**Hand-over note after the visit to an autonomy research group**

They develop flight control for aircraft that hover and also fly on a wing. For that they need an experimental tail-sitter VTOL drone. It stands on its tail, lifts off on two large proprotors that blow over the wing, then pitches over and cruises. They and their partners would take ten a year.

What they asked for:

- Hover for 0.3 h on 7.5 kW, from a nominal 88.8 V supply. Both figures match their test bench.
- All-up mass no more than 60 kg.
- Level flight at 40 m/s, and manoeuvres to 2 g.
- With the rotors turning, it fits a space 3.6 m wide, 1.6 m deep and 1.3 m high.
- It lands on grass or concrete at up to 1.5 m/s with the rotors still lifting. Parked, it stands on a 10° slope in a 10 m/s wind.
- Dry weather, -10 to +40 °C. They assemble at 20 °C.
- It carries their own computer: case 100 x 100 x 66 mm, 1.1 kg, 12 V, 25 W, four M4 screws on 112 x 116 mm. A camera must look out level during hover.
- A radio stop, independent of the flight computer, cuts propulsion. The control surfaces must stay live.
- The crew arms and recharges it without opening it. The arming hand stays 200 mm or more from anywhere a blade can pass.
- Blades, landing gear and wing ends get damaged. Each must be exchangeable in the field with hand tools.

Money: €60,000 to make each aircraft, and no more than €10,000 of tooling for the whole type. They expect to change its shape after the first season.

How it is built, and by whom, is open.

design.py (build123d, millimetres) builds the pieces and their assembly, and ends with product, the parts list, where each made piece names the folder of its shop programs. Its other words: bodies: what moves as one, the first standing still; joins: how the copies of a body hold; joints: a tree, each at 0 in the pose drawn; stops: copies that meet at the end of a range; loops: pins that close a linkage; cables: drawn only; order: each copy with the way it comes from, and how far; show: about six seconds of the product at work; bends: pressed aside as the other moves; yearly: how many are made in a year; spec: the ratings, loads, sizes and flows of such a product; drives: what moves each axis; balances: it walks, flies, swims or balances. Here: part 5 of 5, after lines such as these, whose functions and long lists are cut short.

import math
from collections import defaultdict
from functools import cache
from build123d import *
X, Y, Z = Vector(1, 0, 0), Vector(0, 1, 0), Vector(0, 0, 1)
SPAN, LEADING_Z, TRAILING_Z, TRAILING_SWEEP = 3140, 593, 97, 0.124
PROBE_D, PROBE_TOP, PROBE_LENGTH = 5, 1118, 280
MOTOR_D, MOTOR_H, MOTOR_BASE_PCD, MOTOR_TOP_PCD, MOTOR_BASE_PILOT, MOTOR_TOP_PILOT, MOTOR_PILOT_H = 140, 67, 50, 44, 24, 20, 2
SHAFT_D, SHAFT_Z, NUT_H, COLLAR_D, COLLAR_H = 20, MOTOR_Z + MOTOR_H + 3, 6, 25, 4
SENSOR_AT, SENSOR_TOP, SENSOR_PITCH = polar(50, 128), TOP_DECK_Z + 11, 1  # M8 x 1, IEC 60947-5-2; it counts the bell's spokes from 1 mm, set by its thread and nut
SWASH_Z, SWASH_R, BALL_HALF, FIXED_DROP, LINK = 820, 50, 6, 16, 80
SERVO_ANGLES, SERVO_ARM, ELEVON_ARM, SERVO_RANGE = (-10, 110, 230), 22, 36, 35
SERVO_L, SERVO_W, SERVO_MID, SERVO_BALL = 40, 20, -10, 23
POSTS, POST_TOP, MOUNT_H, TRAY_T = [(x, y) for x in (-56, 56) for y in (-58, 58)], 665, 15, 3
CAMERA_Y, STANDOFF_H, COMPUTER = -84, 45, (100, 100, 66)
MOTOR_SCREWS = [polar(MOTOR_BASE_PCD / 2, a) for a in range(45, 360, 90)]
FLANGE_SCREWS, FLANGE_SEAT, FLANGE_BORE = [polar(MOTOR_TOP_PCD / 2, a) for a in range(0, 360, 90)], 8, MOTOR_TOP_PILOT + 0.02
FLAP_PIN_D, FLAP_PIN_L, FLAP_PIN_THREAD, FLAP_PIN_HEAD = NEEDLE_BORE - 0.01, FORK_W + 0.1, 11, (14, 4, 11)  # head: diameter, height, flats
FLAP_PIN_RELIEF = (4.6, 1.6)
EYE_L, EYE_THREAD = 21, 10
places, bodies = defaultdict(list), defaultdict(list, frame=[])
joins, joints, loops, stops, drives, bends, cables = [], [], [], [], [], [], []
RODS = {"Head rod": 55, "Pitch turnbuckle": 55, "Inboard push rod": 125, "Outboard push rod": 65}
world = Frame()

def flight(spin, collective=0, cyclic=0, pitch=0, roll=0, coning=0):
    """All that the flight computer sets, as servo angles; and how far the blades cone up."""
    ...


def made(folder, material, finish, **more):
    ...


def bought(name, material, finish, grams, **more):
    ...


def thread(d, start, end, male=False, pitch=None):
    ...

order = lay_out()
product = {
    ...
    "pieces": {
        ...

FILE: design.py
        "Flap pin": made("flap_pin", "case-hardening steel 16MnCr5", "blackened steel", threads=[thread(6, (0, 0, -FLAP_PIN_THREAD), (0, 0, -FLAP_PIN_RELIEF[1]), male=True)]),
        "Distribution board": made("distribution_board", "FR4", "green plastic"),
        "Main spar": bought("roll-wrapped carbon tube 40 x 36, ground to h9, cut to 2880 and drilled to drawing", "carbon fibre", "#2c2d2f plastic", 1070),
        "Rear spar": bought("roll-wrapped carbon tube 20 x 17, ground to h9, cut to 2400", "carbon fibre", "#2c2d2f plastic", 325),
        "Leg": bought("pultruded carbon rod 12, intermediate modulus, 165 GPa, cut to 580", "carbon fibre", "#2c2d2f plastic", 103),
        "Hinge pin": {"bought": "ISO2338 6x40", "finish": "stainless steel"},
        "Push rod sleeve": bought("pultruded carbon tube 5 x 3.1, cut to 102", "carbon fibre", "#2c2d2f plastic", 2),

        "Elevon dowel": bought("carbon rod 4, cut to 40", "carbon fibre", "#2c2d2f plastic", 1),
        "Hinge bush": bought("wrapped composite bush 6 x 8 x 10", "mild steel strip with sintered bronze and PTFE lining", "tin-plated steel", 1.65),
        "Pivot bush": bought("flanged dry plain bearing 6 x 8 x 4, flange 12 x 1, ISO 3547", "bearing plastic with PTFE", "grey plastic", 0.22),
        "Elbow bush": bought("flanged dry plain bearing 4 x 5.5 x 3, flange 9.5 x 0.75, ISO 3547", "bearing plastic with PTFE", "grey plastic", 0.1),
        "Flap bearing cup": bought("full-complement drawn cup needle bearing HN1010, 10 x 14 x 10, 11.1 kN static, greased", "case-hardened sheet steel", "bright steel", 2.2),
        "Flap bearing needles": bought("full-complement drawn cup needle bearing HN1010, 10 x 14 x 10, 11.1 kN static, greased", "bearing steel 100Cr6", "bright steel", 2.4),
        "Flap washer": bought("plain thrust washer 10 x 18 x 1, bearing plastic", "acetal with PTFE", "grey plastic", 0.25),
        "Root rivet": {"bought": "RIVET 4x13.4", "material": "aluminium", "finish": "black anodised"},
        "Inner nose weight": bought("tungsten rod 4 x 175", "tungsten", "#2c2d2f paint", 42),
        "Outer nose weight": bought("tungsten rod 3 x 175", "tungsten", "#2c2d2f paint", 24),
        "Motor stator": bought("brushless outrunner motor, stator 128 x 36, 33 KV, 24 cells, 19 N m rated, 6.6 kW, 114 A and 27 N m peak, fan in the bell, IP35", "copper on silicon steel", "copper", 1380, threads=[thread(6, at, at + Z * 10) for at in MOTOR_SCREWS]),
        "Motor bell": bought("brushless outrunner motor, stator 128 x 36, 33 KV, 24 cells, 19 N m rated, 6.6 kW, 114 A and 27 N m peak, fan in the bell, IP35", "aluminium and steel", "black anodised", 760, threads=[thread(5, at + Z * MOTOR_H, at + Z * (MOTOR_H - 10)) for at in FLANGE_SCREWS]),
        "Servo": bought("brushless servo 40 x 20, steel gears, magnetic encoder, PWM input, 12 V, 5 N m stall, 0.1 s per 60 deg, with aluminium arm", "aluminium", "black anodised", 78),
        "Servo arm": bought("brushless servo 40 x 20, steel gears, magnetic encoder, PWM input, 12 V, 5 N m stall, 0.1 s per 60 deg, with aluminium arm", "aluminium", "#b03028 paint", 6, threads=[thread(3, (0, y, SERVO_BALL - BALL_HALF), (0, y, SERVO_BALL - BALL_HALF - 4)) for y in (SERVO_ARM, ELEVON_ARM)]),
        "Rod end": bought("female rod end M3, bore 3, high-angle ball 12 wide, 2.4 kN", "steel", "blackened steel", 4.5, threads=[thread(3, (0, 0, -EYE_L), (0, 0, EYE_THREAD - EYE_L))]),
        "Rod end ball": bought("female rod end M3, bore 3, high-angle ball 12 wide, 2.4 kN", "bearing steel", "chrome", 1.9),
        "Left-hand rod end": bought("female rod end M3 left-hand, bore 3, high-angle ball 12 wide, 2.4 kN", "steel", "blackened steel", 4.5, threads=[thread(3, (0, 0, -EYE_L), (0, 0, EYE_THREAD - EYE_L))]),
        "Left-hand rod end ball": bought("female rod end M3 left-hand, bore 3, high-angle ball 12 wide, 2.4 kN", "bearing steel", "chrome", 1.9),
        "Pitch turnbuckle": bought("turnbuckle rod M3 x 55, left-hand and right-hand thread, 5 across flats", "steel", "blackened steel", 3.9, threads=[thread(3, (0, 0, z), (0, 0, z - 20), male=True) for z in (0, 20 - RODS["Pitch turnbuckle"])]),
        "Head rod": {"bought": "ROD M3x55", "finish": "blackened steel"},
        "Inboard push rod": {"bought": "ROD M3x125", "finish": "blackened steel"},
        "Outboard push rod": {"bought": "ROD M3x65", "finish": "blackened steel"},
        "Link stud": {"bought": "ROD M3x16", "finish": "blackened steel"},
        "Rod lock nut": {"bought": "ISO4032 M3", "finish": "blackened steel"},
        "Left-hand lock nut": bought("hexagon nut M3 left-hand, ISO 4032", "steel", "blackened steel", 0.4, threads=[thread(3, (0, 0, 0), (0, 0, 2.4))]),
        "Shaft bearing outer ring": {"bought": "BEARING 6004"},
        "Shaft bearing inner ring": {"bought": "BEARING 6004"},
        "Inner grip bearing outer ring": {"bought": "BEARING 6800"},
        "Inner grip bearing inner ring": {"bought": "BEARING 6800"},
        "Outer grip bearing outer ring": {"bought": "BEARING 6802"},
        "Outer grip bearing inner ring": {"bought": "BEARING 6802"},
        "Thrust bearing housing washer": bought("needle thrust bearing AXK 1024 with two washers AS 1024, 10 x 24 x 4, 25 kN static", "bearing steel", "ground steel", 5.9),
        "Thrust bearing shaft washer": bought("needle thrust bearing AXK 1024 with two washers AS 1024, 10 x 24 x 4, 25 kN static", "bearing steel", "ground steel", 2.9),
        "Washer M5": {"bought": "ISO7089 M5", "finish": "blackened steel"},
        "Washer M6": {"bought": "ISO7089 M6", "finish": "blackened steel"},
        "Keeper washer": {"bought": "ISO7089 M4", "finish": "blackened steel"},
        "Swash bearing outer ring": bought("thin section ball bearing 6810-2RS, 50 x 65 x 7", "bearing steel", "ground steel", 32),
        "Swash bearing inner ring": bought("thin section ball bearing 6810-2RS, 50 x 65 x 7", "bearing steel", "ground steel", 20),
        "Swash sphere race": bought("spherical plain bearing GE25, 25 x 42 x 20, PTFE-lined race and bore", "bearing steel", "ground steel", 58),
        "Swash sphere ball": bought("spherical plain bearing GE25, 25 x 42 x 20, PTFE-lined race and bore", "bearing steel, PTFE lining", "chrome", 60),
        "Sphere circlip": bought("bore circlip DIN 472 42 x 1.75, groove 44.5 x 1.85", "spring steel", "blackened steel", 5.4, flexible=True),
        "Swash circlip": bought("external circlip DIN 471 50 x 2, groove 47 x 2.15", "spring steel", "blackened steel", 9, flexible=True),
        "Shaft nut, thread lock": bought("slotted lock nut KM4, M20 x 1", "steel", "blackened steel", 20, threads=[thread(20, (0, 0, 0), (0, 0, NUT_H), pitch=1)]),
        "Blade bolt": bought("shoulder screw 8 x 25, M6, ISO 7379, 12.9", "alloy steel 12.9", "blackened steel", 16.9, threads=[thread(6, (0, 0, 0), (0, 0, -11), male=True)]),
        "Hub bolt": bought("shoulder screw 6 x 45, M5, ISO 7379, 12.9", "alloy steel 12.9", "blackened steel", 13.7, threads=[thread(5, (0, 0, 0), (0, 0, -9.5), male=True)]),
        "Guide pin, thread lock": bought("shoulder screw 4 x 35, M3, 12.9", "alloy steel 12.9", "blackened steel", 4.6, threads=[thread(3, (0, 0, 0), (0, 0, -7), male=True)]),
        "Elbow screw, thread lock": bought("shoulder screw 4 x 8, M3, 12.9", "alloy steel 12.9", "blackened steel", 1.9, threads=[thread(3, (0, 0, 0), (0, 0, -7), male=True)]),
        "Lock nut M6": {"bought": "ISO7040 M6", "finish": "blackened steel"},
        "Horn nut": {"bought": "ISO10511 M3", "finish": "blackened steel"},
        "Lock nut M5": {"bought": "ISO7040 M5", "finish": "blackened steel"},
        "Deck screw, thread lock": {"bought": "ISO4762 M6x18", "finish": "blackened steel"},
        "Pillar screw, thread lock": bought("shoulder screw 8 x 12, M6, ISO 7379, 12.9", "alloy steel 12.9", "blackened steel", 11.8, threads=[thread(6, (0, 0, 0), (0, 0, -11), male=True)]),
        "Flange screw, thread lock": {"bought": "ISO4762 M5x16", "finish": "blackened steel"},
        "Frame screw, thread lock": {"bought": "ISO4762 M4x12", "finish": "blackened steel"},
        "Controller screw, thread lock": {"bought": "ISO4762 M4x40", "finish": "blackened steel"},
        "Controller spacer": bought("plain round spacer for M4, 8 x 4.3 x 25", "aluminium", "anodised aluminium", 2.4),
        "Socket screw, thread lock": {"bought": "ISO4762 M3x25", "finish": "blackened steel"},
        "Socket spacer": bought("plain round spacer for M3, 6 x 3.2 x 18", "aluminium", "anodised aluminium", 1),
        "Standoff, thread lock": bought("hexagon standoff M4 x 45, male and female, 7 across flats", "steel", "zinc steel", 14.8, threads=[thread(4, (0, 0, 0), (0, 0, -8), male=True), thread(4, (0, 0, STANDOFF_H), (0, 0, STANDOFF_H - 10))]),
        "Foot screw, thread lock": {"bought": "ISO4762 M4x16", "finish": "blackened steel"},
        "Clamp screw, thread lock": {"bought": "ISO4762 M5x30", "finish": "blackened steel"},
        "Servo screw, thread lock": {"bought": "ISO4762 M3x10", "finish": "blackened steel"},
        "Horn screw": {"bought": "ISO4762 M3x30", "finish": "blackened steel"},
        "Fairing screw, thread lock": {"bought": "ISO4762 M3x40", "finish": "blackened steel"},
        "Cleat screw, thread lock": {"bought": "ISO4762 M3x10", "finish": "blackened steel"},
        "Hard point screw, thread lock": {"bought": "ISO7380 M5x16", "finish": "blackened steel"},
        "Unit screw, thread lock": {"bought": "ISO7380 M3x6", "finish": "blackened steel"},
        "Arm ball screw, thread lock": {"bought": "ISO7380 M3x16", "finish": "blackened steel"},
        "Ring ball screw, thread lock": {"bought": "ISO7380 M3x18", "finish": "blackened steel"},
        "Keeper screw, thread lock": {"bought": "ISO7380 M4x8", "finish": "blackened steel"},
        "Spindle bolt, thread lock": {"bought": "ISO4762 M6x12", "material": "alloy steel 12.9", "finish": "blackened steel"},
        "Panel screw": {"bought": "ISO7380 M4x12", "finish": "stainless steel"},
        "Panel insert": {"bought": "INSERT M4x8"},
        "Mount screw, thread lock": {"bought": "ISO7380 M4x8", "finish": "blackened steel"},
        "Cover screw": {"bought": "TAPPING 2.9x9.5", "finish": "blackened steel"},
        "Cowl screw": {"bought": "TAPPING 2.9x13", "finish": "blackened steel"},
        "Yoke screw": {"bought": "TAPPING 2.9x19", "finish": "blackened steel"},
        "Tray screw": {"bought": "TAPPING 2.9x19", "finish": "blackened steel"},
        "Leg screw": {"bought": "TAPPING 2.9x19", "finish": "blackened steel"},
        "Flight pack": bought("lithium polymer battery 12S, 44.4 V, 16 Ah, 710 Wh, 85 A, high-energy cells, 3.5 kg at most, in a hard case with power and charging sockets, with protection, balancer and thermistor", "lithium cells", "#30507a plastic", 3500),
        "Avionics pack": bought("lithium polymer battery 3S, 11.1 V, 8 Ah, 15C, with protection, balancer and thermistor", "lithium cells", "#30507a plastic", 530),
        "Mission computer": bought("autonomy computer with data recorder, 12 V 25 W", "aluminium", "black anodised", 1100),
        "Foam pad": bought("self-adhesive EPDM foam tape 14 x 6, cut to 50", "foam", "black foam", 0.7),
        "Motor controller": bought("brushless motor controller 24 cells, 120 A, with governor, voltage and current sensors and terminated CAN", "aluminium", "black anodised", 420),
        "Contactor": bought("sealed contactor 150 A, 120 V DC, 12 V 3 W coil, with pre-charge", "plastic and copper", "black plastic", 150),
        "Fuse holder": bought("fuse holder with bolt-down fuse 125 A, 125 V DC", "plastic and copper", "black plastic", 55),
        "Avionics fuse holder": bought("fuse holder with bolt-down fuse 50 A, 32 V DC", "plastic and copper", "black plastic", 55),
        "Charging fuse holder": bought("sealed fuse holder with blade fuse 20 A, 58 V DC", "plastic and copper", "black plastic", 8),
        "Avionics charging fuse holder": bought("sealed fuse holder with blade fuse 10 A, 32 V DC", "plastic and copper", "black plastic", 8),
        "Charging socket": bought("panel socket XT90, female, 40 A, with tethered cap", "plastic and copper", "#d8b020 plastic", 14),
        "Avionics charging socket": bought("panel socket XT30, female, 15 A, with tethered cap", "plastic and copper", "#d8b020 plastic", 4),
        "Arming plug": bought("anti-spark arming socket with loop plug, 150 A", "plastic and copper", "#c0281e plastic", 45),
        "Avionics arming plug": bought("anti-spark arming socket EC5 with loop plug, 60 A", "plastic and copper", "#c0281e plastic", 22),
        "Wing plug": bought("blind-mate drawer connector, 6 poles, 9 A a pole, fixed half with guide funnel, 6 mm of wipe", "plastic and brass", "black plastic", 9),
        "Wing socket": bought("blind-mate drawer connector, 6 poles, 9 A a pole, floating half, 1.5 mm of float", "plastic and brass", "black plastic", 8),
        "Speed sensor": bought("inductive speed sensor M8 x 1, 42 long, 2 mm on any metal, 2 kHz", "stainless steel", "stainless steel", 14, threads=[thread(8, (0, 0, 0), (0, 0, -42), male=True, pitch=SENSOR_PITCH)]),
        "Sensor nut": {"bought": "ISO4035 M8x1", "finish": "stainless steel"},
        "Grommet": bought("push-in rubber grommet with a lead-in cone, for a 16 mm hole, 16 x 12, 3 mm panel", "rubber", "black rubber", 1.2, flexible=True),
        "Flight computer": bought("flight computer with triple inertial sensors, air data and satellite receivers, two power inputs, two battery voltage inputs, two CAN ports, 14 PWM outputs, 5 V 4 W", "aluminium and plastic", "black plastic", 190),
        "Telemetry radio": bought("telemetry and control radio with internal antenna, 5 V 3 W", "aluminium and plastic", "black plastic", 60),
        "Stop receiver": bought("radio emergency stop receiver with relay contact, 5 V 0.5 W", "aluminium and plastic", "black plastic", 40),
        "Camera": bought("board camera in a case, 5 V 1.5 W", "aluminium", "black plastic", 35),
        "Computer converter": bought("potted DC converter module for board mounting, 9 to 36 V in, 12 V 2.5 A out, 30 W, 25.4 x 25.4 x 10.2", "plastic and copper", "black plastic", 18),
        "Rubber mount": bought("rubber buffer mount 15 x 15 M4, two tapped holes", "rubber and zinc steel", "black rubber", 7, threads=[thread(4, (0, 0, 0), (0, 0, 6)), thread(4, (0, 0, MOUNT_H), (0, 0, MOUNT_H - 6))]),
        "Air data probe": bought("pitot-static probe 5 x 280", "stainless steel", "#d8d9da paint", 22),
        "Satellite antenna": bought("satellite navigation antenna 44, adhesive base", "plastic", "black plastic", 45),
        "Tip light base right": bought("oval LED position light, green, 12 V 2 W, adhesive base", "plastic", "#3c3d3f plastic", 15),
        "Tip light lens right": bought("oval LED position light, green, 12 V 2 W, adhesive base", "polycarbonate", "#b4b6b8 plastic", 10),
        "Tip light base left": bought("oval LED position light, red, 12 V 2 W, adhesive base", "plastic", "#3c3d3f plastic", 15),
        "Tip light lens left": bought("oval LED position light, red, 12 V 2 W, adhesive base", "polycarbonate", "#b4b6b8 plastic", 10),
    },
    "bodies": bodies, "joins": joins, "joints": joints, "loops": loops, "stops": stops, "bends": bends, "drives": drives, "order": order,
    # Flight rail, one in each nacelle: two 12S packs in series through the arming plug, 88.8 V, 42 A in hover and 85 A at most.
    #   Packs, 125 A fuse, contactor, 120 A motor controller (8 AWG), three phases to the motor (10 AWG, 58 A in hover and 114 A at most).
    #   The speed sensor goes to the motor controller; each controller takes its orders by the "drive" lead, on a CAN line of its own with a terminator at each end.
    #   Each controller reports its rail's voltage and current on that line.
    #   With the arming plug pulled, each pack is charged in place at 16 A through a 20 A fuse, by its own capped XT90 socket in the well on the nacelle's side.
    # Servo rail: two 3S avionics packs, 11.1 V, 16 A mean and 47 A with all servos stalled. Each has its own 50 A fuse, arming plug, inlet and ideal diode, and alone lasts 0.5 h.
    #   The flight computer reads each pack's voltage ahead of its diode; it won't arm on one pack, and warns and lands if either sags.
    #   Each is charged at 8 A through a 10 A fuse, by a capped XT30 socket in the body's well, which no flight pack's lead fits.
    #   Then come the distribution board's fuses. Each servo holds its driver and encoder, and draws 4.3 A at stall.
    #   Each of the ten has its own 5 A fuse, lead and pulse line from the flight computer. The outboard elevon's three wires and the tip light's two each have a pole of the wing plug.
    #   A 5 A fuse feeds the board's 12 V converter, which supplies the mission computer (with the camera on its USB), and a 1 A fuse each tip light.
    # Logic rails: two 5 V, 2 A converters, each on its own fuse. Either alone keeps the flight computer and the stop receiver alive; the second feeds the telemetry radio too.
    #   The flight computer takes both satellite antennas by coaxial cable, the probe by hose, and the radio and mission computer by serial leads.
    # Stop: the contactor coils (12 V, 0.25 A) have a 3 A fuse apart from the logic. They are fed through the stop receiver's contact and a 1 A fuse each,
    #   and switched by the flight computer on the board. The stop button is on the ground station; it drops both contactors, and the servos stay live.
    #   The coils' plugs (JST VH) fit no other socket on the board.
    "cables": cables,
    "balances": True,
    "show": [
        {"move": flight(0, pitch=37, collective=-14), "seconds": 0.7},
        {"move": flight(40, pitch=-37, collective=14), "seconds": 0.9},
        {"move": flight(400, collective=-11, coning=1), "seconds": 1.1, "steady": True},  # hover: 256 N and 13.8 N m a rotor at 2,300 rpm
        {"move": flight(1000, collective=-10, cyclic=8, pitch=25, coning=1), "seconds": 1.1, "steady": True},
        {"move": flight(1600, collective=13, roll=30), "seconds": 1.1, "steady": True},  # a roll at 44 m/s, which takes some 17 N m
        {"move": flight(2160), "seconds": 1.1, "steady": True},
    ],
    "spec": {"size": [SPAN, None, PROBE_TOP], "grams": 52000, "volts": 88.8, "watts": 7500, "run_hours": 0.3},
}
